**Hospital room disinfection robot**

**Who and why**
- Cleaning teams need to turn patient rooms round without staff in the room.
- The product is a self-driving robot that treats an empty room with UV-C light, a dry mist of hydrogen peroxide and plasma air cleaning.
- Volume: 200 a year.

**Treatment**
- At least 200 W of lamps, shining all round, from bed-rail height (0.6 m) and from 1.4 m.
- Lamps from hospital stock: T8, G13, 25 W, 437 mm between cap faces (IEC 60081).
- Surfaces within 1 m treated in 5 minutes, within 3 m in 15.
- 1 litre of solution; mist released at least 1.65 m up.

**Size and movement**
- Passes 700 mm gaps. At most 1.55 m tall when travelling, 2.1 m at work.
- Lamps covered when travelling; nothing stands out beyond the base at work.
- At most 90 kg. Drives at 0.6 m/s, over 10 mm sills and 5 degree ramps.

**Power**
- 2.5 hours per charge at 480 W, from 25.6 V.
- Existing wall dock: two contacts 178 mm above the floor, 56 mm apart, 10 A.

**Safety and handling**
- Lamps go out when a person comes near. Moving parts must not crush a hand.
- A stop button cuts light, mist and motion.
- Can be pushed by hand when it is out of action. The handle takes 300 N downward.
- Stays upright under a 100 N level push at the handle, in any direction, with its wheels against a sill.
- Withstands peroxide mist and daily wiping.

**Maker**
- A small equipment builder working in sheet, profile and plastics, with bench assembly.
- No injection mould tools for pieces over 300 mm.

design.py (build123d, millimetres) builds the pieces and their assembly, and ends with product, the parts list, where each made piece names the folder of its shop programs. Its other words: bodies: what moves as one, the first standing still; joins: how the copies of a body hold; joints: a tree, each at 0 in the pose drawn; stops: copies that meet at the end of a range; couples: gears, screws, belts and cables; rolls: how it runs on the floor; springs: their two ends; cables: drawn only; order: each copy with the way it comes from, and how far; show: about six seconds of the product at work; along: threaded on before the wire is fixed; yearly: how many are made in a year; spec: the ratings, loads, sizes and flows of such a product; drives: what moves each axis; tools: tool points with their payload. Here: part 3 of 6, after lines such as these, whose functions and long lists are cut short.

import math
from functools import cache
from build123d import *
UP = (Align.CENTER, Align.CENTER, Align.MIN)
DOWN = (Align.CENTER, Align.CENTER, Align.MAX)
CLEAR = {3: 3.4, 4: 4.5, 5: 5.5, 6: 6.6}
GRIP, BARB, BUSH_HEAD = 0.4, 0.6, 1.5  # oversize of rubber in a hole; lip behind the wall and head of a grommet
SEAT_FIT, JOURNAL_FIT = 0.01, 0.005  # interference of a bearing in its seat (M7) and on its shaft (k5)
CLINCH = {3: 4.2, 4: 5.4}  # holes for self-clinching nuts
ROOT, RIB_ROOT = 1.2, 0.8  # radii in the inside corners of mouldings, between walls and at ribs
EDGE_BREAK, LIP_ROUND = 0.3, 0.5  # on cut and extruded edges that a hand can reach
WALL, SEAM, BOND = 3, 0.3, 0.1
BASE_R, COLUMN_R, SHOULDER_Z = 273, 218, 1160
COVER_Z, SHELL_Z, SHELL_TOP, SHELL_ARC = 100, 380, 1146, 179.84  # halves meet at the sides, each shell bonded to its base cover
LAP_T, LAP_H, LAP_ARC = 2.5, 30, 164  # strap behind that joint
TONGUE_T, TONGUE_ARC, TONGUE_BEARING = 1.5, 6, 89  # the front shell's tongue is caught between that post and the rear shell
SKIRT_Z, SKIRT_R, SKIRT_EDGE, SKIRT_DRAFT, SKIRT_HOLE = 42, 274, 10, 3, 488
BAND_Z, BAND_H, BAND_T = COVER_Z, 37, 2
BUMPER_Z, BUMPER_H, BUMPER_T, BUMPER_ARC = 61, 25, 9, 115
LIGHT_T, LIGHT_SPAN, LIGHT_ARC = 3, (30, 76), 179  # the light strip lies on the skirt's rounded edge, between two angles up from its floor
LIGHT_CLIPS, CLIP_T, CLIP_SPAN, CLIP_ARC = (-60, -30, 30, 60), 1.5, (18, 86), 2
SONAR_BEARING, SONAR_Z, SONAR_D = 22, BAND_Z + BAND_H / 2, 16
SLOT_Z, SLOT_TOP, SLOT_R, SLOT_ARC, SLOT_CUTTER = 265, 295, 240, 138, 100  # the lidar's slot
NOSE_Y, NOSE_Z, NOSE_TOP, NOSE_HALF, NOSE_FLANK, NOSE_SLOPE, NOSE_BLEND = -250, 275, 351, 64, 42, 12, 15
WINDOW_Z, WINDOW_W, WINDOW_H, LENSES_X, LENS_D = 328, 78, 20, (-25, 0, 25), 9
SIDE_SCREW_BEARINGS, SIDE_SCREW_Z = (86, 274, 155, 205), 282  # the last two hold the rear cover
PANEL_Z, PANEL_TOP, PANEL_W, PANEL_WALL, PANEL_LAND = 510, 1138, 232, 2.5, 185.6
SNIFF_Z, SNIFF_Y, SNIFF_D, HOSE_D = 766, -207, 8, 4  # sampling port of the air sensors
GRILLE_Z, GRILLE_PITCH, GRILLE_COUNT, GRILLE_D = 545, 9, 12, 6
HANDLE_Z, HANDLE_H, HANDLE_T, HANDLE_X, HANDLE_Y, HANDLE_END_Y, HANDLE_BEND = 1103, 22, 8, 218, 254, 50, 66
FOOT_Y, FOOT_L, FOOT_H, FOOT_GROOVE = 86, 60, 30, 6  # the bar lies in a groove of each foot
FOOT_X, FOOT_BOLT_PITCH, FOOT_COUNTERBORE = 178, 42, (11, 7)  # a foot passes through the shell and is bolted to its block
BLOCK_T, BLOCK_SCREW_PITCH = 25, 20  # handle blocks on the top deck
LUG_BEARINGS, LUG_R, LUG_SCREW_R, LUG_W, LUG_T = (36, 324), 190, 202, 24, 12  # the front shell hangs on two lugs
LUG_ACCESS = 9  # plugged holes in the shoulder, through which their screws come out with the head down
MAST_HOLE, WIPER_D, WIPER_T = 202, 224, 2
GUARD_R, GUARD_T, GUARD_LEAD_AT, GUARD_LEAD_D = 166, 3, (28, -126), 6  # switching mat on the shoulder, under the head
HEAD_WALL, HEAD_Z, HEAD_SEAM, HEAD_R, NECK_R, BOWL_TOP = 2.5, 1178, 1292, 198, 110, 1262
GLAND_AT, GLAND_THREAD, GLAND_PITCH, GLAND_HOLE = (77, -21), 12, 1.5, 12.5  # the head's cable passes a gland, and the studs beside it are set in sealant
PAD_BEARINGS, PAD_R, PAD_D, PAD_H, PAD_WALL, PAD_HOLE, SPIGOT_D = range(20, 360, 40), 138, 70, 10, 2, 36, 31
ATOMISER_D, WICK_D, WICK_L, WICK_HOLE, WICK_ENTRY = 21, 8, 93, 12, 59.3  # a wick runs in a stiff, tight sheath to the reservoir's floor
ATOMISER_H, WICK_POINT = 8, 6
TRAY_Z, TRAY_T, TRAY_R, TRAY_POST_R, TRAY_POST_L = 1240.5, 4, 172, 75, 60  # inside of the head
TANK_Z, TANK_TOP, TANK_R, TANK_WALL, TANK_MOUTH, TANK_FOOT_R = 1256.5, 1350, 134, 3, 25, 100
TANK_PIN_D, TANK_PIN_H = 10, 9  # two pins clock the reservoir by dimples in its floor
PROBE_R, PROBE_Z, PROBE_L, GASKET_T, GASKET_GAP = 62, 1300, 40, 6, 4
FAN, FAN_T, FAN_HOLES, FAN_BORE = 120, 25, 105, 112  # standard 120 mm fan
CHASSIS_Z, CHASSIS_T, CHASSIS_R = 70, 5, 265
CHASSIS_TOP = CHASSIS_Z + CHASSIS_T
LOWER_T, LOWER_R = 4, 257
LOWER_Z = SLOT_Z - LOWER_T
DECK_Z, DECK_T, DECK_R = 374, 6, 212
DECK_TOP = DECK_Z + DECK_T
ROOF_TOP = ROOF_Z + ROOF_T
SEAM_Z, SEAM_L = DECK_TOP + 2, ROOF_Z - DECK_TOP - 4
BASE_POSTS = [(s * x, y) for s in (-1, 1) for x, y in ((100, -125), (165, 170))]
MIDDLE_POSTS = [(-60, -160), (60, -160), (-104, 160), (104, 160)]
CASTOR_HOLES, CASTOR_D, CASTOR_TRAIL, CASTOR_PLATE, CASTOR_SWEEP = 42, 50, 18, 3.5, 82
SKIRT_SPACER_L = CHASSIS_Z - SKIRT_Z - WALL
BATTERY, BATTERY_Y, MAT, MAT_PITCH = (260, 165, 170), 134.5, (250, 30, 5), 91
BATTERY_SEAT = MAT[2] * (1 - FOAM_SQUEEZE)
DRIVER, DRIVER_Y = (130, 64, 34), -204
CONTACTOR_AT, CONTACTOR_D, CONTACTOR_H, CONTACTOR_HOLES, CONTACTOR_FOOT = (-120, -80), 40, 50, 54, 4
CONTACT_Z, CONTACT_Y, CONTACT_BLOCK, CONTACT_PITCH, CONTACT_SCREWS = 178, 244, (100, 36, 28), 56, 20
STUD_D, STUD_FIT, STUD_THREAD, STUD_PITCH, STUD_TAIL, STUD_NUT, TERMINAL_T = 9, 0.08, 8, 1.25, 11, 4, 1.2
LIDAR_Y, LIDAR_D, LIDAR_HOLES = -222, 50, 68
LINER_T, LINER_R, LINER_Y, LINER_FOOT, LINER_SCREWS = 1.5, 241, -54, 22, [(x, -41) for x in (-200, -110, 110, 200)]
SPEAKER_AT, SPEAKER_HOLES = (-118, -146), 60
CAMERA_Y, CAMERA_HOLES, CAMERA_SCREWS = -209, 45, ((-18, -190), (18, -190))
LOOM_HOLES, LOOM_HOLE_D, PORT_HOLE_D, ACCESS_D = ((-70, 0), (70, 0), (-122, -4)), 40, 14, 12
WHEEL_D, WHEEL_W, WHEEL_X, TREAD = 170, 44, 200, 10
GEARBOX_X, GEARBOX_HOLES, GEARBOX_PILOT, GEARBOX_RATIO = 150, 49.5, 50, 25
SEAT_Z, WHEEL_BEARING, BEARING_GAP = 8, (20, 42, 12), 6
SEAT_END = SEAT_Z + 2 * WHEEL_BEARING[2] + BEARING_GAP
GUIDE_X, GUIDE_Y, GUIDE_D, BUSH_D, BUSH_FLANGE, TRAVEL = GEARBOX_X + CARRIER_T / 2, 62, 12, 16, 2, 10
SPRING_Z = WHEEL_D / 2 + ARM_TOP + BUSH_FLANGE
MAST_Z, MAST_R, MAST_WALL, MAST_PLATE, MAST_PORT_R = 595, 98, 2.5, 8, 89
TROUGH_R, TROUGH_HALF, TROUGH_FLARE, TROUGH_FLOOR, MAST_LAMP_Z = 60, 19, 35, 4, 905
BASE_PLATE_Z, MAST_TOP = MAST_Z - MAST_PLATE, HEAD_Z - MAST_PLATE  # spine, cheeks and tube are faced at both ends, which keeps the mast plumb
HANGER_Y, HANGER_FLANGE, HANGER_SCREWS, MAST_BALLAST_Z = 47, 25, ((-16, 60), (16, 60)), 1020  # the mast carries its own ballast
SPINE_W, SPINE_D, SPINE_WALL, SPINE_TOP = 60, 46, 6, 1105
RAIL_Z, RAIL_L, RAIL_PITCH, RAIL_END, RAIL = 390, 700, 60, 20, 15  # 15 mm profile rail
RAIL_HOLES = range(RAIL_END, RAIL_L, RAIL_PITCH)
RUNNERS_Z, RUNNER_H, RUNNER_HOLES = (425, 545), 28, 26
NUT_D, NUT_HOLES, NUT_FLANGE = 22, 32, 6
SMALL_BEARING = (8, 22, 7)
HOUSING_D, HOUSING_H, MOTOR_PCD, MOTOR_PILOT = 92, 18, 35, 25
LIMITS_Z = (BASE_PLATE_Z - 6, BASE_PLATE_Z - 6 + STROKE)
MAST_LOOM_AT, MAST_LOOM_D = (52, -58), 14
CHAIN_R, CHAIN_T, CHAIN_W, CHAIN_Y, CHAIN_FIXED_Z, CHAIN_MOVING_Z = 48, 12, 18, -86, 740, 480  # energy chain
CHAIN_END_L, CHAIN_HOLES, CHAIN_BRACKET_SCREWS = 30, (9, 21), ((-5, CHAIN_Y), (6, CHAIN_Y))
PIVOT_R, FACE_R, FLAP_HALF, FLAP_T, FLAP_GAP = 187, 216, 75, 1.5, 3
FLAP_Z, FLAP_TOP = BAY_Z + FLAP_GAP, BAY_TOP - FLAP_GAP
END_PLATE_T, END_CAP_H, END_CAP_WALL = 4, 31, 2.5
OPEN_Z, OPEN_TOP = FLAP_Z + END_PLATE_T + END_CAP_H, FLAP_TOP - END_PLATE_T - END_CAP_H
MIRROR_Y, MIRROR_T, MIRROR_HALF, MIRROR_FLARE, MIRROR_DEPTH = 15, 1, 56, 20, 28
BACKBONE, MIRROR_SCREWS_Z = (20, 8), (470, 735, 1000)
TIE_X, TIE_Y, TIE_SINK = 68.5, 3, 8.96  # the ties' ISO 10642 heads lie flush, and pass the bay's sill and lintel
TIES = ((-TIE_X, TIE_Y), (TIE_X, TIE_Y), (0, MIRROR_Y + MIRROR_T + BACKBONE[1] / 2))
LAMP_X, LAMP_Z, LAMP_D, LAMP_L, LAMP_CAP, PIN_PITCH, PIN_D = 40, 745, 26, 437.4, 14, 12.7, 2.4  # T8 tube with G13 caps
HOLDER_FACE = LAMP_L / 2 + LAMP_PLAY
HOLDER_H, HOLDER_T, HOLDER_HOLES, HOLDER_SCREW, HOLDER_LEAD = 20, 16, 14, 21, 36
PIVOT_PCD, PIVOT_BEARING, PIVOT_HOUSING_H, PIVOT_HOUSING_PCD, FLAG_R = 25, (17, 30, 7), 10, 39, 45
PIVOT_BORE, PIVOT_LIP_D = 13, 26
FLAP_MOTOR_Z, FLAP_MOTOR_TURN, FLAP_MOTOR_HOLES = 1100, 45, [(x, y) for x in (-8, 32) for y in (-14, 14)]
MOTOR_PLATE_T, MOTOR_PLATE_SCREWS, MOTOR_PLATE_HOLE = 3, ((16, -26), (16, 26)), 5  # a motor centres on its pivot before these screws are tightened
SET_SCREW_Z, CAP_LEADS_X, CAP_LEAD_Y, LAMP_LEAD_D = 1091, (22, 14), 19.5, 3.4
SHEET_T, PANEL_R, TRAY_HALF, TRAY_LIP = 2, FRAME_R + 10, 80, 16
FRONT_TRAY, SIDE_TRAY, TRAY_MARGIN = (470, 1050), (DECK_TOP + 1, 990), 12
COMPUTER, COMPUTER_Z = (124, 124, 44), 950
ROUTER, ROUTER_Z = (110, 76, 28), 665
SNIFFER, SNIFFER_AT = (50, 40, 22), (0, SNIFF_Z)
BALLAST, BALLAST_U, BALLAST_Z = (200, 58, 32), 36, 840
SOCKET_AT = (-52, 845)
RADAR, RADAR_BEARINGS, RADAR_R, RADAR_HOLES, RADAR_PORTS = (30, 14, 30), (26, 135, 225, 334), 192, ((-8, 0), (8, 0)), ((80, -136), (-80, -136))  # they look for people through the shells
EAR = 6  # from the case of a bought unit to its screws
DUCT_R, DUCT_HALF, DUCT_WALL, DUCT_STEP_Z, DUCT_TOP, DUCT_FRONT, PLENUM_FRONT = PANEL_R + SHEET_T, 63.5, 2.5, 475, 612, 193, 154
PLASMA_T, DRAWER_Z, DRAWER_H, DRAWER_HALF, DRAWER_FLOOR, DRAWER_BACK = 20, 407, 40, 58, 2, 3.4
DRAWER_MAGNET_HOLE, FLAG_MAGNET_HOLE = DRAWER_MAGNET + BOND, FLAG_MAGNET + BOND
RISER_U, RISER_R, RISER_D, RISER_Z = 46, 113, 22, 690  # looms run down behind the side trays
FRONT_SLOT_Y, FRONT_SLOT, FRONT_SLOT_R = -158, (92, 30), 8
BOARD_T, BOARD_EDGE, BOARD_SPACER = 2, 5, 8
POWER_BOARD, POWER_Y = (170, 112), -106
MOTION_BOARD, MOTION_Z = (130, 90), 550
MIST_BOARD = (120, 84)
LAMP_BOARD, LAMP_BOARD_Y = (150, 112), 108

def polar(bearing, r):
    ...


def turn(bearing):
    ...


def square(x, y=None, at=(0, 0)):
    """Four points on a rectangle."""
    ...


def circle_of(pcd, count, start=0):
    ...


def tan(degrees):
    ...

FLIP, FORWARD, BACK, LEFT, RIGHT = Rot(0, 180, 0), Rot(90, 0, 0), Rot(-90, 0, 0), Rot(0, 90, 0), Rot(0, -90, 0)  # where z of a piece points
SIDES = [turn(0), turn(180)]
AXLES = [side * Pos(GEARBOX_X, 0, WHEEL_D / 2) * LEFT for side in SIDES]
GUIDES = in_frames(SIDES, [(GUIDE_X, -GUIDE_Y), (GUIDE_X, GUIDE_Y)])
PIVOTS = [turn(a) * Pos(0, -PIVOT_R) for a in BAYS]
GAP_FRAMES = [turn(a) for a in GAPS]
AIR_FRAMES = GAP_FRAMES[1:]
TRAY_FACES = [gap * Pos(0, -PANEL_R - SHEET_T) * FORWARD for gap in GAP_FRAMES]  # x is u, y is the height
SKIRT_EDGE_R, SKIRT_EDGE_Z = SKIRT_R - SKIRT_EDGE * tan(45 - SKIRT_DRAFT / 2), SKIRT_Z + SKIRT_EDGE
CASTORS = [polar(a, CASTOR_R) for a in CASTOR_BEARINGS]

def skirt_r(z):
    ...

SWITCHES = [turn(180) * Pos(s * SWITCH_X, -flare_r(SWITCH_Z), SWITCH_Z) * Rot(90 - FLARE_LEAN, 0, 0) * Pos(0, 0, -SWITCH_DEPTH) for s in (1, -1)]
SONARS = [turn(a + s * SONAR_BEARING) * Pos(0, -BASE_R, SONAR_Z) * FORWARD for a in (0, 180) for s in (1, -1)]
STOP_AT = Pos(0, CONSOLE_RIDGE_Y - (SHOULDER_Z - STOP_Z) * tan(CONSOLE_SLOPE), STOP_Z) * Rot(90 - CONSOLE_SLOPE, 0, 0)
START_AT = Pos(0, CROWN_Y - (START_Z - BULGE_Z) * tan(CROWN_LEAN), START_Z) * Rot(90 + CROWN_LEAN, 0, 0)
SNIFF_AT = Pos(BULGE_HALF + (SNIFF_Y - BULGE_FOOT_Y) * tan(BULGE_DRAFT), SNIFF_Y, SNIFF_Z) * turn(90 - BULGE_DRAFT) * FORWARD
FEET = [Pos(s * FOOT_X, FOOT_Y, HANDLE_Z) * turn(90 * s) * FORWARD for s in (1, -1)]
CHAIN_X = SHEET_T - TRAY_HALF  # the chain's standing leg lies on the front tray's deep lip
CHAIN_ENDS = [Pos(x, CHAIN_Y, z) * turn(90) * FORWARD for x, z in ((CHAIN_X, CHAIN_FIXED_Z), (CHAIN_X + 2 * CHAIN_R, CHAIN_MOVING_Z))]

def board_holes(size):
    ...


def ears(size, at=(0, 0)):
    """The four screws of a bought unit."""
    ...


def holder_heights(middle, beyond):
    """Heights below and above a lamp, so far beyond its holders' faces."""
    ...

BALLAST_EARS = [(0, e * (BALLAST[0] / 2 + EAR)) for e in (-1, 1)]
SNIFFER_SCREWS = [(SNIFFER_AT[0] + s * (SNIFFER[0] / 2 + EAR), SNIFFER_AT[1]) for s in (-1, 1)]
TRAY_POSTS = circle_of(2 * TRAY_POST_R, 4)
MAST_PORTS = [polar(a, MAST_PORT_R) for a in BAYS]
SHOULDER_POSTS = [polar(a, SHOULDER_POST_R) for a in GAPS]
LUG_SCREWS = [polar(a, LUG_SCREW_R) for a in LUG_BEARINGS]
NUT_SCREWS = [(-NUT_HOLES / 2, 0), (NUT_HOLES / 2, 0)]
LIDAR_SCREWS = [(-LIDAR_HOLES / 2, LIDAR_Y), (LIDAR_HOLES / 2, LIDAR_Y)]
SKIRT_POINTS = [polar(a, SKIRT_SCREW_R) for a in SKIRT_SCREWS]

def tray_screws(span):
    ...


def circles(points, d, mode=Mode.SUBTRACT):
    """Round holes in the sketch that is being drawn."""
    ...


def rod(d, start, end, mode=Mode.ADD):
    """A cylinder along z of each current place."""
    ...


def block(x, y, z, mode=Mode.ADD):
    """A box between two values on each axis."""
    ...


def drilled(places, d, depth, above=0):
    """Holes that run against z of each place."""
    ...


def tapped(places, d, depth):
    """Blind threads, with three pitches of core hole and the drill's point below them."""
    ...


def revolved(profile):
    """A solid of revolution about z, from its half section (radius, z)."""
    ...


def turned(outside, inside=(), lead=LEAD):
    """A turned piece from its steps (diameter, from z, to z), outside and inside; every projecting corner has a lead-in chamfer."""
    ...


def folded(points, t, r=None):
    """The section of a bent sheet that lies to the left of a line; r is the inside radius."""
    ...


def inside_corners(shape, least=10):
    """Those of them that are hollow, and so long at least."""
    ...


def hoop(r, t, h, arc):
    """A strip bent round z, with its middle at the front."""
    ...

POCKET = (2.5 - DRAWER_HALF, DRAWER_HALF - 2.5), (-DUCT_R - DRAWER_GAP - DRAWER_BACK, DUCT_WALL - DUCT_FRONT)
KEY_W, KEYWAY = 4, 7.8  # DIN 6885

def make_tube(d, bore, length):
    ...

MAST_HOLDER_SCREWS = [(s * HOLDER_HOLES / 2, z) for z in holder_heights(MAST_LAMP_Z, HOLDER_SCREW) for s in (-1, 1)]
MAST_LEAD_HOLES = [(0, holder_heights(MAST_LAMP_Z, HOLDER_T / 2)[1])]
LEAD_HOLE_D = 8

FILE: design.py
def reflector(half, flare, depth, span, holes):
    """A bright trough: the back of its floor is z = 0, x is u and y the height."""
    wide = half + depth * tan(flare)
    with BuildPart() as part:
        with BuildSketch(Plane.XZ.offset(-span[0])):
            add(folded(((-wide, depth), (-half, 0), (half, 0), (wide, depth)), MIRROR_T))
        extrude(amount=span[0] - span[1])
        for points, d in holes:
            drilled([Pos(*p, MIRROR_T) for p in points], d, MIRROR_T)
    return part.part


@cache
def make_mast_reflector():
    return reflector(TROUGH_HALF - 0.3, TROUGH_FLARE, 26, (MAST_Z + 45, MAST_TOP - 2), [(MAST_HOLDER_SCREWS, CLEAR[3]), (MAST_LEAD_HOLES, LEAD_HOLE_D)])


@cache
def make_mast_top():
    with BuildPart() as part:
        with BuildSketch():
            Circle(MAST_R)
            circles(TRAY_POSTS + list(HANGER_SCREWS), 4)
            circles(board_holes(MIST_BOARD), 3)
            circles([GLAND_AT], GLAND_THREAD)
        extrude(amount=MAST_PLATE)
        with Locations(*(Pos(*p, MAST_PLATE) for p in MAST_PORTS)):
            CounterSinkHole(CLEAR[5] / 2, 5.6, counter_sink_angle=90)
    return part.part


HANGER_FACE = Pos(0, HANGER_Y, MAST_BALLAST_Z) * BACK


@cache
def make_ballast_hanger():
    """z = 0 lies under the mast's top."""
    low = MAST_BALLAST_Z - BALLAST[0] / 2 - 3 * EAR - MAST_TOP
    with BuildPart() as part:
        with BuildSketch(Plane.YZ):
            add(folded(((HANGER_Y + HANGER_FLANGE, 0), (HANGER_Y - SHEET_T, 0), (HANGER_Y - SHEET_T, low)), SHEET_T))
        extrude(amount=BALLAST[1] / 2, both=True)
        drilled([Pos(*p) for p in HANGER_SCREWS], CLEAR[4], SHEET_T)
        drilled([Pos(0, 0, -MAST_TOP) * HANGER_FACE * Pos(*p) for p in BALLAST_EARS], CLINCH[4], SHEET_T)
    return part.part


@cache
def make_chain_bracket():
    """z = 0 lies under the mast's base."""
    x = CHAIN_X + 2 * CHAIN_R
    with BuildPart() as part:
        with BuildSketch(Plane.XZ.offset(-CHAIN_Y)):
            add(folded(((x, CHAIN_MOVING_Z - BASE_PLATE_Z), (x, 0), (x - 30, 0)), SHEET_T))
        extrude(amount=CHAIN_W / 2, both=True)
        drilled([Pos(*p) for p in CHAIN_BRACKET_SCREWS], CLEAR[4], SHEET_T)
        drilled([Pos(0, 0, -BASE_PLATE_Z) * CHAIN_ENDS[1] * Pos(0, y) for y in CHAIN_HOLES], CLINCH[3], SHEET_T)
    return part.part


# ---------------------------------------------------------------- lamp carriers
def lens(by=0, back=FLAP_T + 0.2):
    """The section of a carrier inside its flap: both faces follow the column."""
    with BuildSketch() as sketch:
        with Locations((0, PIVOT_R)):
            Circle(FACE_R - by)
        with Locations((0, -PIVOT_R)):
            Circle(FACE_R - back - by, mode=Mode.INTERSECT)
        Rectangle(2 * (FLAP_HALF - by), 100, mode=Mode.INTERSECT)
        fillet(sketch.vertices().filter_by(lambda v: abs(v.X) > 50), 4 - by)
    return sketch.sketch


END_CAP_DRAFT = END_CAP_H * tan(1)


@cache
def end_cap_body(by=0):
    with BuildPart() as part:
        loft([Pos(0, 0, by) * lens(by + END_CAP_DRAFT), Pos(0, 0, END_CAP_H) * lens(by)], ruled=True)
    return part.part

@cache
def make_end_cap():
    """Its floor, at z = 0, faces the lamps."""
    with BuildPart() as part:
        add(end_cap_body())
        add(end_cap_body(END_CAP_WALL), mode=Mode.SUBTRACT)
        with Locations(*(Pos(*p, 1) for p in TIES)):
            Cone(5.3, 4.9, END_CAP_H - 1, align=UP)
        fillet(inside_corners(part.part, 1), RIB_ROOT)
        with Locations(*TIES):
            Cone(CLEAR[4] / 2, CLEAR[4] / 2 + 0.35, END_CAP_H, align=UP, mode=Mode.SUBTRACT)
        drilled([Pos(s * x, CAP_LEAD_Y, END_CAP_WALL) for s in (-1, 1) for x in CAP_LEADS_X], 5, END_CAP_WALL, RIB_ROOT)
    return part.part


@cache
def make_end_plate():
    """z = 0 lies on the end cap."""
    with BuildPart() as part:
        with BuildSketch():
            add(lens())
            circles([(0, 0)], PIVOT_BEARING[0] + 0.2)
            circles(circle_of(PIVOT_PCD, 3), 3)
            circles([(FLAG_R, 0)], FLAG_MAGNET_HOLE)
        extrude(amount=END_PLATE_T)
        with Locations(*(Pos(*p, END_PLATE_T) for p in TIES)):
            CounterSinkHole(CLEAR[4] / 2, TIE_SINK / 2, counter_sink_angle=90)
    return part.part


def edge_rail_section():
    """The side cheek of a bay, with a lip for the flap and an M4 port."""
    with BuildSketch() as sketch:
        add(lens(back=FLAP_T))
        add(lens(2, FLAP_T), mode=Mode.SUBTRACT)
        Polygon((68, -30), (80, -30), (80, 30), (60, 30), (60, 10), (68, 10), align=None, mode=Mode.INTERSECT)
        fillet(sketch.vertices().sort_by(Axis.X)[:4], LIP_ROUND)
        with Locations((TIE_X, TIE_Y)):
            Circle(3.9)
            Rectangle(FLAP_HALF - TIE_X - 1, 3, align=(Align.MIN, Align.CENTER))
            Circle(1.65, mode=Mode.SUBTRACT)
            Rectangle(5, 1.6, align=(Align.MAX, Align.CENTER), mode=Mode.SUBTRACT)
    return sketch.sketch


OPEN_L = OPEN_TOP - OPEN_Z


@cache
def make_edge_rail():
    with BuildPart() as part:
        extrude(edge_rail_section(), OPEN_L)
        drilled([Pos(TIE_X, TIE_Y) * end for end in (Pos(0, 0, OPEN_L), FLIP)], 4, 13)
    return part.part


@cache
def make_backbone():
    with BuildPart() as part:
        Box(*BACKBONE, OPEN_L, align=UP)
        tapped([Pos(0, 0, OPEN_L), FLIP], 4, 13)
        drilled([Pos(0, -BACKBONE[1] / 2, z - OPEN_Z) * FORWARD for z in MIRROR_SCREWS_Z], 4, BACKBONE[1])
    return part.part


FLAP_ARC = 2 * math.degrees(math.asin((FLAP_HALF - 1) / FACE_R))


@cache
def make_flap():
    return hoop(FACE_R - FLAP_T, FLAP_T, FLAP_TOP - FLAP_Z, FLAP_ARC)


BAY_HOLDER_SCREWS = [(x + s * HOLDER_HOLES / 2, z) for x in (-LAMP_X, LAMP_X) for z in holder_heights(LAMP_Z, HOLDER_SCREW) for s in (-1, 1)]
BAY_LEAD_HOLES = [(x, z) for x in (-LAMP_X + 16, LAMP_X - 16) for z in holder_heights(LAMP_Z, HOLDER_LEAD)]


@cache
def make_bay_reflector():
    return reflector(MIRROR_HALF, MIRROR_FLARE, MIRROR_DEPTH, (OPEN_Z + 0.5, OPEN_TOP - 0.5),
                     [(BAY_HOLDER_SCREWS, CLINCH[3]), (BAY_LEAD_HOLES, LEAD_HOLE_D), ([(0, z) for z in MIRROR_SCREWS_Z], CLEAR[4])])


PIVOT_FLANGE = 4
PIVOT_SEAT = FLAP_Z - DECK_TOP - PIVOT_BEARING[2]
PIVOT_L = PIVOT_SEAT + 14
PIVOT_FOOT, UPPER_PIVOT_L, PIVOT_POINT = ((PIVOT_BEARING[0], -3, 0), (30.8, 0, PIVOT_FLANGE)), FLAP_MOTOR_Z - FLAP_TOP - 2, 2
LOWER_PIVOT = (*PIVOT_FOOT, (19, PIVOT_FLANGE, PIVOT_SEAT), (PIVOT_BEARING[0] - 0.02, PIVOT_SEAT, PIVOT_L)), ((PIVOT_BORE, -3, PIVOT_L),)
UPPER_PIVOT = (*PIVOT_FOOT, (15.95, PIVOT_FLANGE, UPPER_PIVOT_L)), ((8, -3, UPPER_PIVOT_L),)
PIVOT_HOUSING = ((49, 0, PIVOT_HOUSING_H),), ((PIVOT_BEARING[1] - SEAT_FIT, 0, PIVOT_BEARING[2]), (PIVOT_LIP_D, PIVOT_BEARING[2], PIVOT_HOUSING_H))
SET_SCREW_AT = turn(FLAP_MOTOR_TURN) * RIGHT


@cache
def make_lower_pivot():
    with BuildPart() as part:
        add(turned(*LOWER_PIVOT))
        drilled([Pos(*p, PIVOT_FLANGE) for p in circle_of(PIVOT_PCD, 3)], CLEAR[3], PIVOT_FLANGE)
    return part.part


@cache
def upper_pivot_blank():
    """Its point finds the hole in the top deck."""
    with BuildPart() as part:
        add(turned(*UPPER_PIVOT))
        add(revolved(((8 - PIVOT_POINT, UPPER_PIVOT_L), (8, UPPER_PIVOT_L - 1.5 * PIVOT_POINT), (8, UPPER_PIVOT_L))), mode=Mode.SUBTRACT)
    return part.part


@cache
def make_upper_pivot():
    with BuildPart() as part:
        add(upper_pivot_blank())
        drilled([Pos(*p, PIVOT_FLANGE) for p in circle_of(PIVOT_PCD, 3)], CLEAR[3], PIVOT_FLANGE)
        drilled([Pos(0, 0, SET_SCREW_Z - FLAP_TOP) * SET_SCREW_AT], 4, 0, 9)
    return part.part


@cache
def make_pivot_housing():
    with BuildPart() as part:
        add(turned(*PIVOT_HOUSING))
        drilled([Pos(*p, PIVOT_HOUSING_H) for p in circle_of(PIVOT_HOUSING_PCD, 3, 180)], CLEAR[4], PIVOT_HOUSING_H)
    return part.part


@cache
def make_motor_plate():
    """A carrier's motor is lifted off with it."""
    with BuildPart() as part:
        with BuildSketch():
            with Locations((15, 0)):
                RectangleRounded(58, 40, 5)
            with Locations((MOTOR_PLATE_SCREWS[0][0], 0)):
                SlotCenterToCenter(2 * MOTOR_PLATE_SCREWS[1][1], 15, rotation=90)
            circles([(0, 0)], 18)
            circles(FLAP_MOTOR_HOLES, CLEAR[4])
            circles(MOTOR_PLATE_SCREWS, MOTOR_PLATE_HOLE)
        extrude(amount=MOTOR_PLATE_T)
    return part.part


# ---------------------------------------------------------------- standard parts
def hexagon(across, start, end, mode=Mode.ADD):
    with BuildSketch(Plane.XY.offset(start)) as sketch:
        RegularPolygon(across / 2, 6, major_radius=False)
    extrude(sketch.sketch, end - start, mode=mode)


@cache
def make_screw(standard, d, length):
    shank = ((0, -length), (0.39 * d, -length), (d / 2, 0.12 * d - length))
    cap = {3: 2.75, 4: 3.5, 5: 4.25, 6: 5}[d]
    head = {"ISO4762": ((d / 2, 0), (cap, 0), (cap, 0.9 * d), (0.9 * cap, d), (0, d)),
            "ISO7380": ((d / 2, 0), (button := min(0.95 * d, 5.25), 0), (button, 0.08 * d), (0.9 * button, 0.22 * d), (0.7 * button, 0.42 * d), (0.42 * button, 0.55 * d), (0, 0.55 * d)),
            "ISO10642": ((d / 2, -0.62 * d), (1.12 * d, 0), (0, 0)), "ISO4026": ((d / 2, 0), (0, 0))}[standard]
    with BuildPart() as part:
        add(revolved(shank + head))
        hexagon({"ISO4762": 0.8, "ISO4026": 0.5}.get(standard, 0.62) * d, head[-1][1] - (0.35 if standard == "ISO7380" else 0.5) * d, head[-1][1], Mode.SUBTRACT)
    return part.part


@cache
def make_stop_screw():
    with BuildPart() as part:
        add(revolved(((0, -35), (2.4, -35), (3, -34.4), (3, 0), (0, 0))))
        hexagon(10, 0, 4)
    return part.part


@cache
def make_tapping_screw(d, length):
    with BuildPart() as part:
        add(revolved(((0, -length), (0.1 * d, -length), (d / 2, 0.8 * d - length), (d / 2, 0), (0.95 * d, 0), (0.95 * d, 0.48 * d), (0.62 * d, 0.83 * d), (0, 0.83 * d))))
        with Locations(Pos(0, 0, 0.83 * d), Pos(0, 0, 0.83 * d) * turn(90)):
            Box(d, 0.2 * d, 0.8 * d, mode=Mode.SUBTRACT)
    return part.part


@cache
def make_nut(d, across, height):
    with BuildPart() as part:
        hexagon(across, 0, height)
        rod(d, 0, height, Mode.SUBTRACT)
    return part.part


@cache
def make_hex_spacer(d, length, stud):
    with BuildPart() as part:
        hexagon(1.8 * d, 0, length)
        rod(d, -stud, 0)
        rod(d, length - 2 * d, length, Mode.SUBTRACT)
    return part.part


@cache
def make_skirt_spacer():
    return make_nut(4, 8, SKIRT_SPACER_L)


@cache
def make_gland():
    with BuildPart() as part:
        add(revolved(((0, -8), (GLAND_THREAD / 2, -8), (GLAND_THREAD / 2, 5.5), (8.3, 5.5), (8.3, 16), (6, 22), (0, 22))))
        hexagon(15, 0, 3.5)
        rod(4, -8, 22, Mode.SUBTRACT)
    return part.part


@cache
def make_clinch_nut(d):
    body, height = {3: (6.3, 1.5), 4: (7.9, 2)}[d]
    return turned(((CLINCH[d], -0.9, 0), (body, 0, height)), ((d, -0.9, height),), 0.05)


@cache
def make_stop_nut():
    with BuildPart() as part:
        hexagon(10, 0, 5.2)
        add(revolved(((0, 5.2), (4.7, 5.2), (4, 7), (0, 7))))
        rod(6, 0, 7, Mode.SUBTRACT)
    return part.part


def make_inner_ring(bore, outside, width):
    return turned(((bore + 0.32 * (outside - bore), 0, width),), ((bore, 0, width),), 0.3)


def make_outer_ring(bore, outside, width):
    return turned(((outside, 0, width),), ((bore + 0.32 * (outside - bore) + 0.1, 0, width),), 0.3)


@cache
def make_pin(d, length, lead):
    return turned(((d, 0, length),), lead=lead)


@cache
def make_foot(d, height):
    return revolved(((0, -height), (0.42 * d, -height), (d / 2, 0), (0, 0)))


@cache
def make_insert():
    return turned(((5, -6, 0),), ((4, -6, 0),), 0.1)


@cache
def make_circlip():
    with BuildPart() as part:
        with BuildSketch():
            Circle(12.2)
            circles([(-3, 12), (3, 12)], 4, Mode.ADD)
            Circle(9.5, mode=Mode.SUBTRACT)
            Rectangle(2, 20, align=(Align.CENTER, Align.MIN), mode=Mode.SUBTRACT)
        extrude(amount=1.2)
    return part.part


@cache
def make_slot_nut():
    half = [(2.9, -2.8), (2.9, -3.8), (5, -3.8), (5, -5.1), (2.8, -7.4)]
    with BuildPart() as part:
        with BuildSketch(Plane.XZ):
            Polygon(*half[::-1], *((-x, z) for x, z in half), align=None)
        extrude(amount=6, both=True)
        with Locations((0, 4.2, -7)):  # sprung ball, which keeps it at its height
            Sphere(1.5)
        rod(5, -8, 0, Mode.SUBTRACT)
    return part.part


# ---------------------------------------------------------------- bought units
def sockets(points, z):
    """Keyed sockets on the face z of a unit."""
    with Locations(*(Pos(*p, z) for p in points)):
        Box(15, 12, 4, align=UP)


SOCKET_H = 4
DRIVER_SOCKETS = {"supply": (0, 18), "control": (0, -14), "left motor": (46, 18), "left encoder": (24, 18), "right motor": (-46, 18), "right encoder": (-24, 18)}
COMPUTER_SOCKETS = {name: (17 * k - 51, -50) for k, name in enumerate(("sound", "bus", "camera", "router", "air sensors", "lidar", "supply"))}
ROUTER_SOCKETS = {"supply": (26, -24), "computer": (0, 24)}
BALLAST_SOCKETS = {"supply": (-14, -88), "lamps": (14, -88)}
HOSE_FITTING, HOSE_FITTING_L = Pos(SNIFFER[0] / 2, 0, 15) * LEFT, 2
BATTERY_SOCKET, SNIFFER_SOCKET, LIDAR_SOCKET = (-104, 140), (15, 10), Pos(0, 28, -28) * BACK


def cased_unit(size, plugs, fins=0):
    with BuildPart() as part:
        with BuildSketch():
            RectangleRounded(size[0] + 4 * EAR, size[1], 3)
            circles(ears(size), CLEAR[4])
        extrude(amount=SHEET_T)
        with BuildSketch():
            RectangleRounded(*size[:2], 4)
        extrude(amount=size[2])
        if fins:
            with Locations((0, 14, size[2])):
                with GridLocations(size[0] / (fins + 1), 0, fins, 1):
                    Box(5, size[1] - 36, 8, align=DOWN, mode=Mode.SUBTRACT)
        sockets(plugs.values(), size[2])
    return part.part


@cache
def make_wheel_driver():
    return cased_unit(DRIVER, DRIVER_SOCKETS)


@cache
def make_computer():
    return cased_unit(COMPUTER, COMPUTER_SOCKETS, 13)


@cache
def make_router():
    with BuildPart() as part:
        add(cased_unit(ROUTER, ROUTER_SOCKETS))
        with Locations(*(Pos(s * 46, ROUTER[1] / 2, ROUTER[2] / 2) * BACK for s in (-1, 1))):
            rod(9, 0, 50)
    return part.part


@cache
def make_air_sensors():
    with BuildPart() as part:
        with BuildSketch():
            RectangleRounded(SNIFFER[0] + 4 * EAR, SNIFFER[1], 3)
            circles([(u - SNIFFER_AT[0], 0) for u, z in SNIFFER_SCREWS], CLEAR[4])
        extrude(amount=SHEET_T)
        Box(*SNIFFER, align=UP)
        with Locations((-10, 0, SNIFFER[2])):
            with GridLocations(5, 0, 5, 1):
                Box(2, 28, 4, align=DOWN, mode=Mode.SUBTRACT)
        sockets([SNIFFER_SOCKET], SNIFFER[2])
        with Locations(HOSE_FITTING):  # release ring of the hose's push-in fitting
            rod(9, 0, HOSE_FITTING_L)
    return part.part


@cache
def make_ballast():
    with BuildPart() as part:
        with BuildSketch():
            RectangleRounded(BALLAST[1], BALLAST[0] + 4 * EAR, 3)
            circles(BALLAST_EARS, CLEAR[4])
        extrude(amount=SHEET_T)
        Box(BALLAST[1], BALLAST[0], BALLAST[2], align=UP)
        chamfer(part.edges().filter_by(Axis.Y).group_by(Axis.Z)[-1], 3)
        sockets(BALLAST_SOCKETS.values(), BALLAST[2])
    return part.part


@cache
def make_battery():
    with BuildPart() as part:
        Box(*BATTERY, align=UP)
        fillet(part.edges(), 6)
        with Locations(Pos(0, -BATTERY[1] / 2) * FORWARD):
            sockets([BATTERY_SOCKET], 0)
    return part.part


@cache
def make_lidar():
    with BuildPart() as part:
        with BuildSketch():
            RectangleRounded(LIDAR_HOLES + 12, 20, 4)
            circles([(x, 0) for x, y in LIDAR_SCREWS], CLEAR[4])
        extrude(amount=-4)
        with BuildSketch():
            RectangleRounded(56, 56, 6)
        extrude(amount=-40)
        rod(LIDAR_D, 0, SLOT_TOP - LOWER_Z - 2)
        with Locations(LIDAR_SOCKET):
            sockets([(0, 0)], 0)
    return part.part


@cache
def make_camera():
    with BuildPart() as part:
        with BuildSketch():
            SlotOverall(90, 25)
        extrude(amount=25)
        drilled([Pos(x, 0, 25) for x in LENSES_X], LENS_D, 1)
        drilled([Pos(s * CAMERA_HOLES / 2, 0) * FLIP for s in (-1, 1)], 3, 6)
    return part.part


@cache
def make_speaker():
    with BuildPart() as part:
        with BuildSketch():
            Circle(25)
            SlotOverall(SPEAKER_HOLES + 10, 10)
            circles([(s * SPEAKER_HOLES / 2, 0) for s in (-1, 1)], CLEAR[3])
        extrude(amount=5)
        add(revolved(((0, 5), (23, 5), (14, 14), (14, 22), (0, 22))))
        Cone(21, 8, 6, align=UP, mode=Mode.SUBTRACT)
    return part.part


@cache
def make_sonar():
    with BuildPart() as part:
        add(turned(((SONAR_D - 0.1, -14, -WALL - 2.25), (22, -WALL - 2.25, -WALL - 0.25), (SONAR_D - 0.1, -WALL - 0.25, BAND_T))))
        block((-5, 5), (-3, 3), (-18, -14))  # keyed socket
    return part.part


@cache
def make_radar():
    with BuildPart() as part:
        with BuildSketch():
            RectangleRounded(*RADAR[:2], 2)
        extrude(amount=-RADAR[2])
        drilled([Pos(*p) for p in RADAR_HOLES], 4, 7)
        sockets([(0, 0)], -RADAR[2] - SOCKET_H)
    return part.part


CONTACTOR_TERMINALS, CONTACTOR_COIL = ((-9, 6), (9, 6)), (0, -10)


@cache
def make_contactor():
    with BuildPart() as part:
        with BuildSketch():
            SlotCenterToCenter(CONTACTOR_HOLES, 12, rotation=90)
            circles([(0, s * CONTACTOR_HOLES / 2) for s in (-1, 1)], CLEAR[4])
        extrude(amount=CONTACTOR_FOOT)
        rod(CONTACTOR_D, 0, CONTACTOR_H)
        with Locations(*CONTACTOR_TERMINALS):
            rod(10, CONTACTOR_H, CONTACTOR_H + SOCKET_H)
        sockets([CONTACTOR_COIL], CONTACTOR_H)
    return part.part


SWITCH_BODY = 36


@cache
def make_rotary_switch(d):
    """Its body lies behind the panel, which ends at z = 0."""
    with BuildPart() as part:
        add(turned(((d, -SWITCH_BODY, -SHEET_T), (22, -SHEET_T, 6))))
        with BuildSketch(Plane.XY.offset(6)):
            SlotOverall(20, 6, rotation=90)
        extrude(amount=8)
    return part.part


@cache
def make_guard_mat():
    with BuildPart() as part:
        add(turned(((2 * GUARD_R, 0, GUARD_T),), ((MAST_HOLE, 0, GUARD_T),)))
        drilled([Pos(*p, GUARD_T) for p in SHOULDER_POSTS], 9, GUARD_T)
    return part.part


@cache
def make_blanking_plug():
    r = LUG_ACCESS / 2
    return revolved(((0, -WALL - 2), (r - 0.3, -WALL - 2), (r + BARB, -WALL - 0.5), (r + BARB, -WALL), (r, -WALL), (r, 0), (r + 1.5, 0), (r, 1), (0, 1)))


def skirt_edging(t, span, arc):
    """A band on the skirt's rounded edge, with its middle at the front."""
    with BuildPart() as part:
        with BuildSketch(Plane.XZ.rotated((0, 0, -90 - arc / 2))):
            with Locations((SKIRT_EDGE_R, SKIRT_EDGE_Z)):
                Circle(SKIRT_EDGE + t)
                Circle(SKIRT_EDGE, mode=Mode.SUBTRACT)
                Polygon((0, 0), *(polar(a, 3 * SKIRT_EDGE) for a in span), align=None, mode=Mode.INTERSECT)
        revolve(axis=Axis.Z, revolution_arc=arc)
    return part.part


@cache
def make_light_strip():
    return skirt_edging(LIGHT_T, LIGHT_SPAN, LIGHT_ARC)


@cache
def make_light_clip():
    with BuildPart() as part:
        add(skirt_edging(LIGHT_T + CLIP_T, CLIP_SPAN, CLIP_ARC))
        add(make_light_strip(), mode=Mode.SUBTRACT)
    return part.part


@cache
def make_tank_pin():
    r, top = TANK_PIN_D / 2, TANK_Z + TANK_PIN_H - TRAY_Z - TRAY_T
    with BuildPart() as part:
        add(revolved(((0, -10), (2, -10), (2, 0), (r, 0), (r, top - 2), (r - 1.5, top), (0, top))))
        hexagon(3, top - 3, top, Mode.SUBTRACT)
    return part.part


@cache
def make_bumper():
    with BuildPart() as part:
        with BuildSketch(Plane.XZ.rotated((0, 0, -90 - BUMPER_ARC / 2))) as section:
            low, high = skirt_r(BUMPER_Z), skirt_r(BUMPER_Z + BUMPER_H)
            Polygon((low, 0), (low + BUMPER_T, 0), (low + BUMPER_T, BUMPER_H), (high, BUMPER_H), align=None)
            fillet(section.vertices().group_by(Axis.X)[-1], 6)
        revolve(axis=Axis.Z, revolution_arc=BUMPER_ARC)
    return part.part


STOP_BODY, START_BODY = 38, 30


@cache
def make_stop_switch():
    with BuildPart() as part:
        add(revolved(((0, -STOP_BODY), (11, -STOP_BODY), (11, 0), (24, 0), (24, 1.5), (21, 4), (0, 4))))
        rod(14.1, 0, 4, Mode.SUBTRACT)
        rod(17.1, -7, 0, Mode.SUBTRACT)
        sockets([(0, 0)], -STOP_BODY - SOCKET_H)
    return part.part


@cache
def make_stop_head():
    return revolved(((0, -3), (8.5, -3), (8.5, 0), (7, 0), (7, 9), (20, 9), (20, 15), (17, 18.5), (9, 20.5), (0, 21)))


@cache
def make_start_button():
    with BuildPart() as part:
        add(revolved(((0, -START_BODY), (11, -START_BODY), (11, 0), (15, 0), (15, 1), (13.5, 2.5), (10, 2.5), (10, 2), (0, 2))))
        sockets([(0, 0)], -START_BODY - SOCKET_H)
    return part.part


@cache
def make_mast_socket():
    with BuildPart() as part:
        rod(22, 0, 16)
        block((-13, 13), (-25, 13), (-20, 0))
    return part.part


CABLE_BUSHES = {"Loom bush": (LOOM_HOLE_D, LOWER_T), "Port bush": (PORT_HOLE_D, DECK_T), "Riser bush": (RISER_D, DECK_T), "Tray bush": (RISER_D, SHEET_T),
                "Pivot bush": (PIVOT_BORE, PIVOT_L + 3, PIVOT_BORE - 2), "Grommet": (SNIFF_D, PANEL_WALL, HOSE_D - GRIP)}
SILICONE_BUSHES = {"Reflector bush": (LEAD_HOLE_D, MIRROR_T, 5.5), "Pad seal": (PAD_HOLE, HEAD_WALL, SPIGOT_D - 1, GRIP / 2), "Wick seal": (WICK_HOLE, TANK_WALL, WICK_D - 0.6, GRIP),
                   "Mast bush": (LEAD_HOLE_D, MAST_WALL, 5.5)}


@cache
def make_bush(hole, wall, bore=None, over=0):
    """A rubber grommet, drawn free: its head lies on z = 0, and its lip snaps out behind the wall."""
    r, inner = hole / 2 + over, (bore or hole - 3) / 2
    return revolved(((inner, -wall - 2), (r - 0.3, -wall - 2), (r + BARB, -wall - 0.5), (r + BARB, -wall), (r, -wall), (r, 0), (r + 1.5, 0), (r + 1.5, BUSH_HEAD), (inner + 0.5, BUSH_HEAD), (inner, BUSH_HEAD - 0.5)))


@cache
def make_slot_edging():
    with BuildPart() as part:
        for by, start, end in ((1.5, 0, BUSH_HEAD), (0, -DECK_T, 0), (BARB, -DECK_T - 1.5, -DECK_T)):
            with BuildSketch(Plane.XY.offset(start)):
                RectangleRounded(FRONT_SLOT[0] + 2 * by, FRONT_SLOT[1] + 2 * by, FRONT_SLOT_R + by)
                RectangleRounded(FRONT_SLOT[0] - 3, FRONT_SLOT[1] - 3, FRONT_SLOT_R - 1.5, mode=Mode.SUBTRACT)
            extrude(amount=end - start)
    return part.part


MAST_PLUG_H, MAST_PLUG_L = 14, MAST_PLATE + 10


@cache
def make_mast_plug():
    return turned(((MAST_LOOM_D, -MAST_PLUG_L, 0), (20, 0, MAST_PLUG_H)))


@cache
def make_chain_end():
    """It lies on z = 0, and the links leave it toward -y."""
    with BuildPart() as part:
        block((-CHAIN_W / 2, CHAIN_W / 2), (0, CHAIN_END_L), (0, CHAIN_T))
        block((SHEET_T - CHAIN_W / 2, CHAIN_W / 2 - SHEET_T), (0, CHAIN_END_L), (SHEET_T, CHAIN_T), Mode.SUBTRACT)
        drilled([Pos(0, y, SHEET_T) for y in CHAIN_HOLES], CLEAR[3], SHEET_T)
    return part.part


@cache
def make_fan():
    with BuildPart() as part:
        with BuildSketch():
            RectangleRounded(FAN, FAN, 6)
            Circle(FAN_BORE / 2, mode=Mode.SUBTRACT)
            circles(square(FAN_HOLES), 4.3)
        extrude(amount=FAN_T)
        rod(42, 0, FAN_T)
        with Locations(turn(45), turn(135)):
            Box(FAN_BORE + 4, 5, 2.5, align=UP)
        with Locations(*(turn(360 * k / 7) * Pos(36, 0, FAN_T / 2 + 1) * Rot(35, 0, 0) for k in range(7))):
            Box(36, 26, 1.5)
    return part.part


@cache
def make_plasma_unit():
    with BuildPart() as part:
        with BuildSketch():
            RectangleRounded(FAN, FAN, 6)
            with GridLocations(10, 0, 9, 1):
                Rectangle(8.5, 92, mode=Mode.SUBTRACT)
            circles(square(FAN_HOLES), CLEAR[4])
        extrude(amount=PLASMA_T)
    return part.part


FILTER = (*(abs(a - b) - 0.4 for a, b in POCKET), DRAWER_H - DRAWER_FLOOR)


@cache
def make_filter():
    with BuildPart() as part:
        Box(*FILTER, align=UP)
        fillet(part.edges().filter_by_position(Axis.Z, 0, FILTER[2] - 1), ROOT)
        with Locations((0, 0, FILTER[2])):
            with GridLocations(8, 0, 13, 1):
                Box(4, FILTER[1] - 6, FILTER[2] - 6, align=DOWN, mode=Mode.SUBTRACT)
    return part.part


@cache
def make_atomiser():
    with BuildPart() as part:
        rod(ATOMISER_D + GRIP, -ATOMISER_H, 0)
        drilled([Pos()], 9, 1)
        add(revolved(((0, -WICK_L), (1.5, -WICK_L), (WICK_D / 2, WICK_POINT - WICK_L), (WICK_D / 2, -ATOMISER_H), (0, -ATOMISER_H))))
    return part.part


@cache
def make_level_probe():
    return turned(((WICK_D, -PROBE_L, 0), (16, 0, 10)))


@cache
def make_lamp():
    return make_tube(LAMP_D, LAMP_D - 2, LAMP_L - 2 * LAMP_CAP)


@cache
def make_lamp_cap():
    with BuildPart() as part:
        rod(LAMP_D, -LAMP_CAP, 0)
        with Locations((-PIN_PITCH / 2, 0), (PIN_PITCH / 2, 0)):
            rod(PIN_D, 0, 7)
    return part.part


@cache
def make_lamp_holder():
    """It stands on z = 0 and takes a lamp that lies along -y."""
    with BuildPart() as part:
        with BuildSketch(Plane.XZ):
            with Locations((0, HOLDER_H)):
                Circle(13.5)
                Rectangle(27, HOLDER_H, align=(Align.CENTER, Align.MAX))
        extrude(amount=-HOLDER_T)
        block((-11, 11), (HOLDER_T, HOLDER_SCREW + 5), (0, 3))
        drilled([Pos(s * HOLDER_HOLES / 2, HOLDER_SCREW, 3) for s in (-1, 1)], CLEAR[3], 3)
        drilled([Pos(0, 0, HOLDER_H) * FORWARD], PIN_PITCH + PIN_D + 0.02, 8)
        block((-1.5, 1.5), (0, 8), (HOLDER_H, 2 * HOLDER_H), Mode.SUBTRACT)
    return part.part


@cache
def make_castor_plate():
    with BuildPart() as part:
        with BuildSketch():
            RectangleRounded(CASTOR_HOLES + 14, CASTOR_HOLES + 14, 6)
            circles(square(CASTOR_HOLES), CLEAR[5])
        extrude(amount=-CASTOR_PLATE)
        add(revolved(((0, -14), (8, -14), (8, -12), (5, -12), (5, -8), (19, -8), (19, -1), (0, -1))))
    return part.part


@cache
def make_castor_fork():
    axle = CASTOR_D / 2 - CHASSIS_Z
    with BuildPart() as part:
        with BuildSketch(Plane.YZ):
            Polygon((-12, -11), (CASTOR_TRAIL - 6, axle - 7), (CASTOR_TRAIL + 7, axle - 7), (CASTOR_TRAIL + 7, axle + 4), (12, -11), align=None)
        extrude(amount=13.5, both=True)
        block((-11.2, 11.2), (-30, 40), (-60, -11), Mode.SUBTRACT)
        rod(38, -11.95, -8.02)
        rod(10.05, -12, -8, Mode.SUBTRACT)
        with Locations(Pos(0, CASTOR_TRAIL, axle) * LEFT):
            rod(7.95, -15, 15)
    return part.part


@cache
def make_castor_wheel():
    return turned(((CASTOR_D, -11, 11),), ((8, -11, 11),), 2)


# The gear motor of a wheel: z = 0 is the gearbox's face.
GEARBOX_L, MOTOR_END, BRAKE_END, ENCODER_END = 55, 95, 115, 128


@cache
def make_wheel_gearbox():
    with BuildPart() as part:
        with BuildSketch():
            RectangleRounded(62, 62, 5)
            circles(square(GEARBOX_HOLES), 5)
        extrude(amount=-10)
        rod(60, -GEARBOX_L, 0)
        rod(GEARBOX_PILOT - 0.02, 0, 2)
        for d, start, end in ((12.05, -20, 2), (44.2, -GEARBOX_L + 6, -20), (8.05, -GEARBOX_L, -20)):
            rod(d, start, end, Mode.SUBTRACT)
    return part.part


@cache
def make_wheel_output():
    with BuildPart() as part:
        rod(44, -40, -20.05)
        rod(12, -21, 30)
        block((0, KEYWAY - 0.2), (-KEY_W / 2, KEY_W / 2), (7, 27))
    return part.part


@cache
def make_wheel_motor():
    return turned(((70, -MOTOR_END, -GEARBOX_L),), ((8.05, -MOTOR_END, 5 - MOTOR_END), (41, 5 - MOTOR_END, -GEARBOX_L - 5), (8.05, -GEARBOX_L - 5, -GEARBOX_L)), 1)


@cache
def make_wheel_rotor():
    return turned(((8, 3 - ENCODER_END, 5.05 - MOTOR_END), (40, 5.05 - MOTOR_END, -GEARBOX_L - 5.05), (8, -GEARBOX_L - 5.05, -40.5)))


@cache
def make_wheel_brake():
    return turned(((56, -BRAKE_END, -MOTOR_END),), ((8.05, -BRAKE_END, -MOTOR_END),), 1)


@cache
def make_wheel_encoder():
    return turned(((40, -ENCODER_END, -BRAKE_END),), ((8.05, -ENCODER_END, -BRAKE_END),), 1)


@cache
def make_lift_motor():
    with BuildPart() as part:
        add(turned(((38, -123, -106), (42, -106, -41), (40, -41, -40), (42, -40, 0), (MOTOR_PILOT - 0.03, 0, 2))))
        rod(8.05, -20, 2, Mode.SUBTRACT)
        drilled([Pos(*p) for p in circle_of(MOTOR_PCD, 4)], 4, 8)
    return part.part


@cache
def make_lift_shaft():
    return turned(((8, -20, 22),))


@cache
def make_coupling():
    return turned(((20, 0, 10), (19, 10, 20), (20, 20, 30)), ((8, 0, 14), (6, 14, 30)))


@cache
def make_lock_nut():
    with BuildPart() as part:
        hexagon(14, -9, -4.5)
        rod(12, -4.5, 0)
        rod(8, -9, 0, Mode.SUBTRACT)
    return part.part


SCREW_L = SPINE_TOP + MAST_PLATE - SMALL_BEARING[2] - DECK_Z


@cache
def make_lead_screw():
    return turned(((6, -38, -24), (8, -24, -14), (8 + JOURNAL_FIT, -14, 0), (12, 0, SCREW_L), (8 + JOURNAL_FIT, SCREW_L, SCREW_L + SMALL_BEARING[2])))


@cache
def make_lead_nut():
    with BuildPart() as part:
        with BuildSketch():
            RectangleRounded(NUT_HOLES + 10, NUT_D + 2, 4)
            circles(NUT_SCREWS, 4)
        extrude(amount=-NUT_FLANGE)
        rod(NUT_D, -12, 12)
        rod(12.1, -12, 12, Mode.SUBTRACT)
    return part.part


def rail_section(play=0):
    half = [(RAIL / 2 + play, -1 if play else 0), (RAIL / 2 + play, 6 - play), (5.5 + play, 8 - play), (5.5 + play, 9.5 - play), (RAIL / 2 + play, 11.5 - play), (RAIL / 2 + play, RAIL + play)]
    with BuildSketch(Plane.XZ) as sketch:
        Polygon(*half, *((-x, z) for x, z in half[::-1]), align=None)
    return sketch.sketch


@cache
def make_rail():
    """It lies on z = 0 along y."""
    with BuildPart() as part:
        extrude(rail_section(), -RAIL_L)
        drilled([Pos(0, y, RAIL) for y in RAIL_HOLES], CLEAR[4], RAIL)
        drilled([Pos(0, y, RAIL) for y in RAIL_HOLES], 7.5, 5)
    return part.part


@cache
def make_runner():
    with BuildPart() as part:
        block((-17, 17), (-20, 20), (4.3, RUNNER_H))
        block((-16.5, 16.5), (-30.5, 30.5), (4.3, RUNNER_H - 1))
        extrude(rail_section(0.03), 40, both=True, mode=Mode.SUBTRACT)
        drilled([Pos(*p, RUNNER_H) for p in square(RUNNER_HOLES)], 4, 5)
    return part.part


@cache
def make_limit_sensor():
    with BuildPart() as part:
        block((-6, 6), (-12, 14), (0, 8))
        rod(CLEAR[3], 0, 8, Mode.SUBTRACT)
        rod(6, 4, 8, Mode.SUBTRACT)
    return part.part


@cache
def make_flap_motor():
    with BuildPart() as part:
        with BuildSketch():
            with Locations((15, 0)):
                RectangleRounded(58, 40, 5)
        extrude(amount=30)
        with Locations(Pos(44, -3, 17) * LEFT):
            rod(31, 0, 57)
        rod(8.05, 0, 20, Mode.SUBTRACT)
        drilled([Pos(*p) * FLIP for p in FLAP_MOTOR_HOLES], 4, 10)
    return part.part


@cache
def make_flap_shaft():
    with BuildPart() as part:
        rod(8, -15, 20)
        block((-5, -3), (-5, 5), (-15, -3), Mode.SUBTRACT)
    return part.part


@cache
def make_flap_bush():
    return turned(((24, -1, 0), (18.05, 0, 7)), ((16, -1, 7),), 0.3)


@cache
def make_flap_sensor():
    return turned(((8, -12, 18),))

# ---------------------------------------------------------------- where the copies stand
def at(points, z, way=Pos()):
    return [Pos(x, y, z) * way for x, y in points]


def each(frames, *places):
    return [frame * place for frame in frames for place in places]


def high(z):
    return Pos(0, 0, z)


WHEELS, FLAPS = ("left", "right"), ("left flap", "rear flap", "right flap")
MIRRORS = each(PIVOTS, Pos(0, MIRROR_Y + MIRROR_T) * FORWARD)
TROUGHS = each(GAP_FRAMES, Pos(0, -TROUGH_R) * FORWARD)
LAMPS = each(MIRRORS, *at([(-LAMP_X, LAMP_Z), (LAMP_X, LAMP_Z)], MIRROR_T)) + each(TROUGHS, Pos(0, MAST_LAMP_Z, MIRROR_T))
HOLDERS = each(LAMPS, Pos(0, HOLDER_FACE), turn(180) * Pos(0, HOLDER_FACE))
ENDS = each(PIVOTS, high(FLAP_Z) * FLIP, high(FLAP_TOP))
RAILS = each(SIDES, Pos(SPINE_W / 2, 0) * turn(90) * FORWARD)
AIR_FACES = each(AIR_FRAMES, Pos(0, -PLENUM_FRONT, GRILLE_Z) * FORWARD)
BOWL_FLOOR = HEAD_Z + HEAD_WALL
BOARDS = {"power": Pos(0, POWER_Y, CHASSIS_TOP + BOARD_SPACER), "motion": TRAY_FACES[0] * Pos(0, MOTION_Z, BOARD_SPACER), "mist": high(BOWL_FLOOR + BOARD_SPACER),
          "lamp": Pos(0, LAMP_BOARD_Y, SLOT_Z + BOARD_SPACER)}
BOARD_FIXINGS = [place * Pos(*p) for place, size in zip(BOARDS.values(), (POWER_BOARD, MOTION_BOARD, MIST_BOARD, LAMP_BOARD)) for p in board_holes(size)]
TRAY_FIXINGS = [face * Pos(*p) for face, span in zip(TRAY_FACES, (FRONT_TRAY, SIDE_TRAY, SIDE_TRAY)) for p in tray_screws(span)]
CONTACTS = Pos(0, CONTACT_Y, CONTACT_Z) * BACK
STUDS = each([CONTACTS], Pos(-CONTACT_PITCH / 2, 0), Pos(CONTACT_PITCH / 2, 0))
WHEEL_BEARINGS = each(AXLES, high(SEAT_Z), high(SEAT_END - WHEEL_BEARING[2]))
LIFT_BEARINGS = [high(DECK_Z - 2 * SMALL_BEARING[2]), high(DECK_Z - SMALL_BEARING[2]), high(DECK_Z + SCREW_L)]
LIMITS = [Pos(0, SPINE_D / 2, z) * BACK * turn(180) for z in LIMITS_Z]
FLAP_SENSORS = each(PIVOTS, *at([(-FLAG_R, 0), (FLAG_R, 0)], ROOF_TOP))
SOCKET = TRAY_FACES[0] * Pos(*SOCKET_AT)
BALLAST_RISERS = (0, 1, 3)  # each carrier's ballast hangs over the riser next to it
BALLASTS = [TRAY_FACES[1 + k // 2] * Pos((-BALLAST_U, BALLAST_U)[k % 2], BALLAST_Z) for k in BALLAST_RISERS]
CHAIN_FIXINGS = each(CHAIN_ENDS, *at([(0, y) for y in CHAIN_HOLES], 0))
STOP_SCREWS = each(PIVOTS, Pos(-FLAG_R, 0, FLAP_Z + END_PLATE_T))

PLACES = {
    # covers
    "Front shell": [high(SHELL_Z)], "Rear shell": [turn(180) * high(SHELL_Z)], "Front cover": [Pos()], "Rear cover": [turn(180)],
    "Front panel": [Pos()], "Console": [Pos()], "Shoulder cover": [Pos()], "Skirt": SIDES,
    "Band": each(SIDES, high(BAND_Z)), "Bumper": each(SIDES, high(BUMPER_Z)), "Light strip": SIDES, "Sonar": SONARS,
    "Wiper": [high(SHOULDER_Z - WALL - WIPER_T)], "Camera window": [Pos(0, NOSE_Y + WALL, WINDOW_Z) * FORWARD], "Grommet": [SNIFF_AT],
    "Shell lug": [turn(a) * high(ROOF_TOP) for a in LUG_BEARINGS], "Shell bracket": [turn(a) * high(SLOT_Z) for a in SIDE_SCREW_BEARINGS],
    "Shell strap": each(SIDES, high(SHELL_Z - LAP_H / 2)), "Seam post": each(SIDES, high(DECK_TOP)), "Seam tongue": [turn(s * TONGUE_BEARING) * high(SEAM_Z) for s in (1, -1)],
    "Seam hook": each([turn(180)], high(SEAM_Z), high(SEAM_Z + SEAM_L) * FLIP), "Blanking plug": at(LUG_SCREWS, SHOULDER_Z), "Guard mat": [high(SHOULDER_Z)],
    "Light clip": each(SIDES, *map(turn, LIGHT_CLIPS)), "Switch panel": [high(SLOT_Z)], "Main switch": SWITCHES[:1], "Release switch": SWITCHES[1:],
    "Handle": [high(HANDLE_Z)], "Handle foot": FEET, "Handle block": [Pos(0, FOOT_Y, ROOF_TOP) * side * Pos(FOOT_X - BLOCK_T / 2, 0) for side in SIDES],
    "Stop switch": [STOP_AT], "Stop head": [STOP_AT], "Start button": [START_AT * high(BOND)], "Mast socket": [SOCKET * high(-SHEET_T)],
    "Panel nut": [STOP_AT * high(-WALL) * FLIP, START_AT * high(-PANEL_WALL - 0.25) * FLIP, SOCKET, *SWITCHES],
    # base
    "Chassis": [high(CHASSIS_Z)], "Lower deck": [high(LOWER_Z)], "Base post": at(BASE_POSTS, CHASSIS_TOP), "Middle post": at(MIDDLE_POSTS, SLOT_Z),
    "Castor plate": at(CASTORS, CHASSIS_Z), "Castor fork": at(CASTORS, CHASSIS_Z), "Castor wheel": at([(x, y + CASTOR_TRAIL) for x, y in CASTORS], CASTOR_D / 2, LEFT),
    "Battery mat": at([(0, BATTERY_Y + s * MAT_PITCH / 2) for s in (-1, 1)], CHASSIS_TOP), "Battery": [Pos(0, BATTERY_Y, CHASSIS_TOP + BATTERY_SEAT)],
    "Battery strap": [Pos(0, BATTERY_Y, CHASSIS_TOP)], "Wheel driver": [Pos(0, DRIVER_Y, CHASSIS_TOP)], "Contactor": at([CONTACTOR_AT], CHASSIS_TOP),
    "Power board": [BOARDS["power"]], "Motion board": [BOARDS["motion"]], "Mist board": [BOARDS["mist"]], "Lamp board": [BOARDS["lamp"]], "Board spacer": each(BOARD_FIXINGS, high(-BOARD_SPACER)),
    "Contact bracket": [high(CHASSIS_TOP)], "Contact block": [CONTACTS], "Contact stud": each(STUDS, high(CONTACT_BLOCK[2])),
    "Contact washer": each(STUDS, FLIP * high(STUD_NUT)), "Contact nut": each(STUDS, FLIP) + each(STUDS, FLIP * high(STUD_NUT + TERMINAL_T)),
    "Skirt spacer": each(SIDES, *at(SKIRT_POINTS, SKIRT_Z + WALL)), "Lidar": [Pos(0, LIDAR_Y, LOWER_Z)], "Slot liner": [high(SLOT_Z)], "Speaker": at([SPEAKER_AT], SLOT_TOP + LINER_T),
    "Camera bracket": [high(SLOT_TOP + LINER_T)], "Depth camera": [Pos(0, CAMERA_Y, WINDOW_Z) * FORWARD],
    # drive wheels
    "Wheel carrier": each(AXLES, turn(90)), "Axle": AXLES, "Wheel hub": AXLES, "Tyre": each(AXLES, high(WHEEL_X - GEARBOX_X)),
    "Wheel bearing outer ring": WHEEL_BEARINGS, "Wheel bearing inner ring": WHEEL_BEARINGS, "Bearing spacer": each(AXLES, high(SEAT_Z + WHEEL_BEARING[2])),
    "Bearing retainer": AXLES, "Circlip": each(AXLES, high(SEAT_Z - 1.2)),
    "Wheel gearbox": AXLES, "Wheel output": AXLES, "Wheel motor": AXLES, "Wheel rotor": AXLES, "Wheel brake": AXLES, "Wheel encoder": AXLES,
    "Guide post": at(GUIDES, CHASSIS_TOP), "Guide bush": at(GUIDES, SPRING_Z - BUSH_FLANGE), "Wheel spring": at(GUIDES, SPRING_Z), "Wheel buffer": at(GUIDES, CHASSIS_TOP),
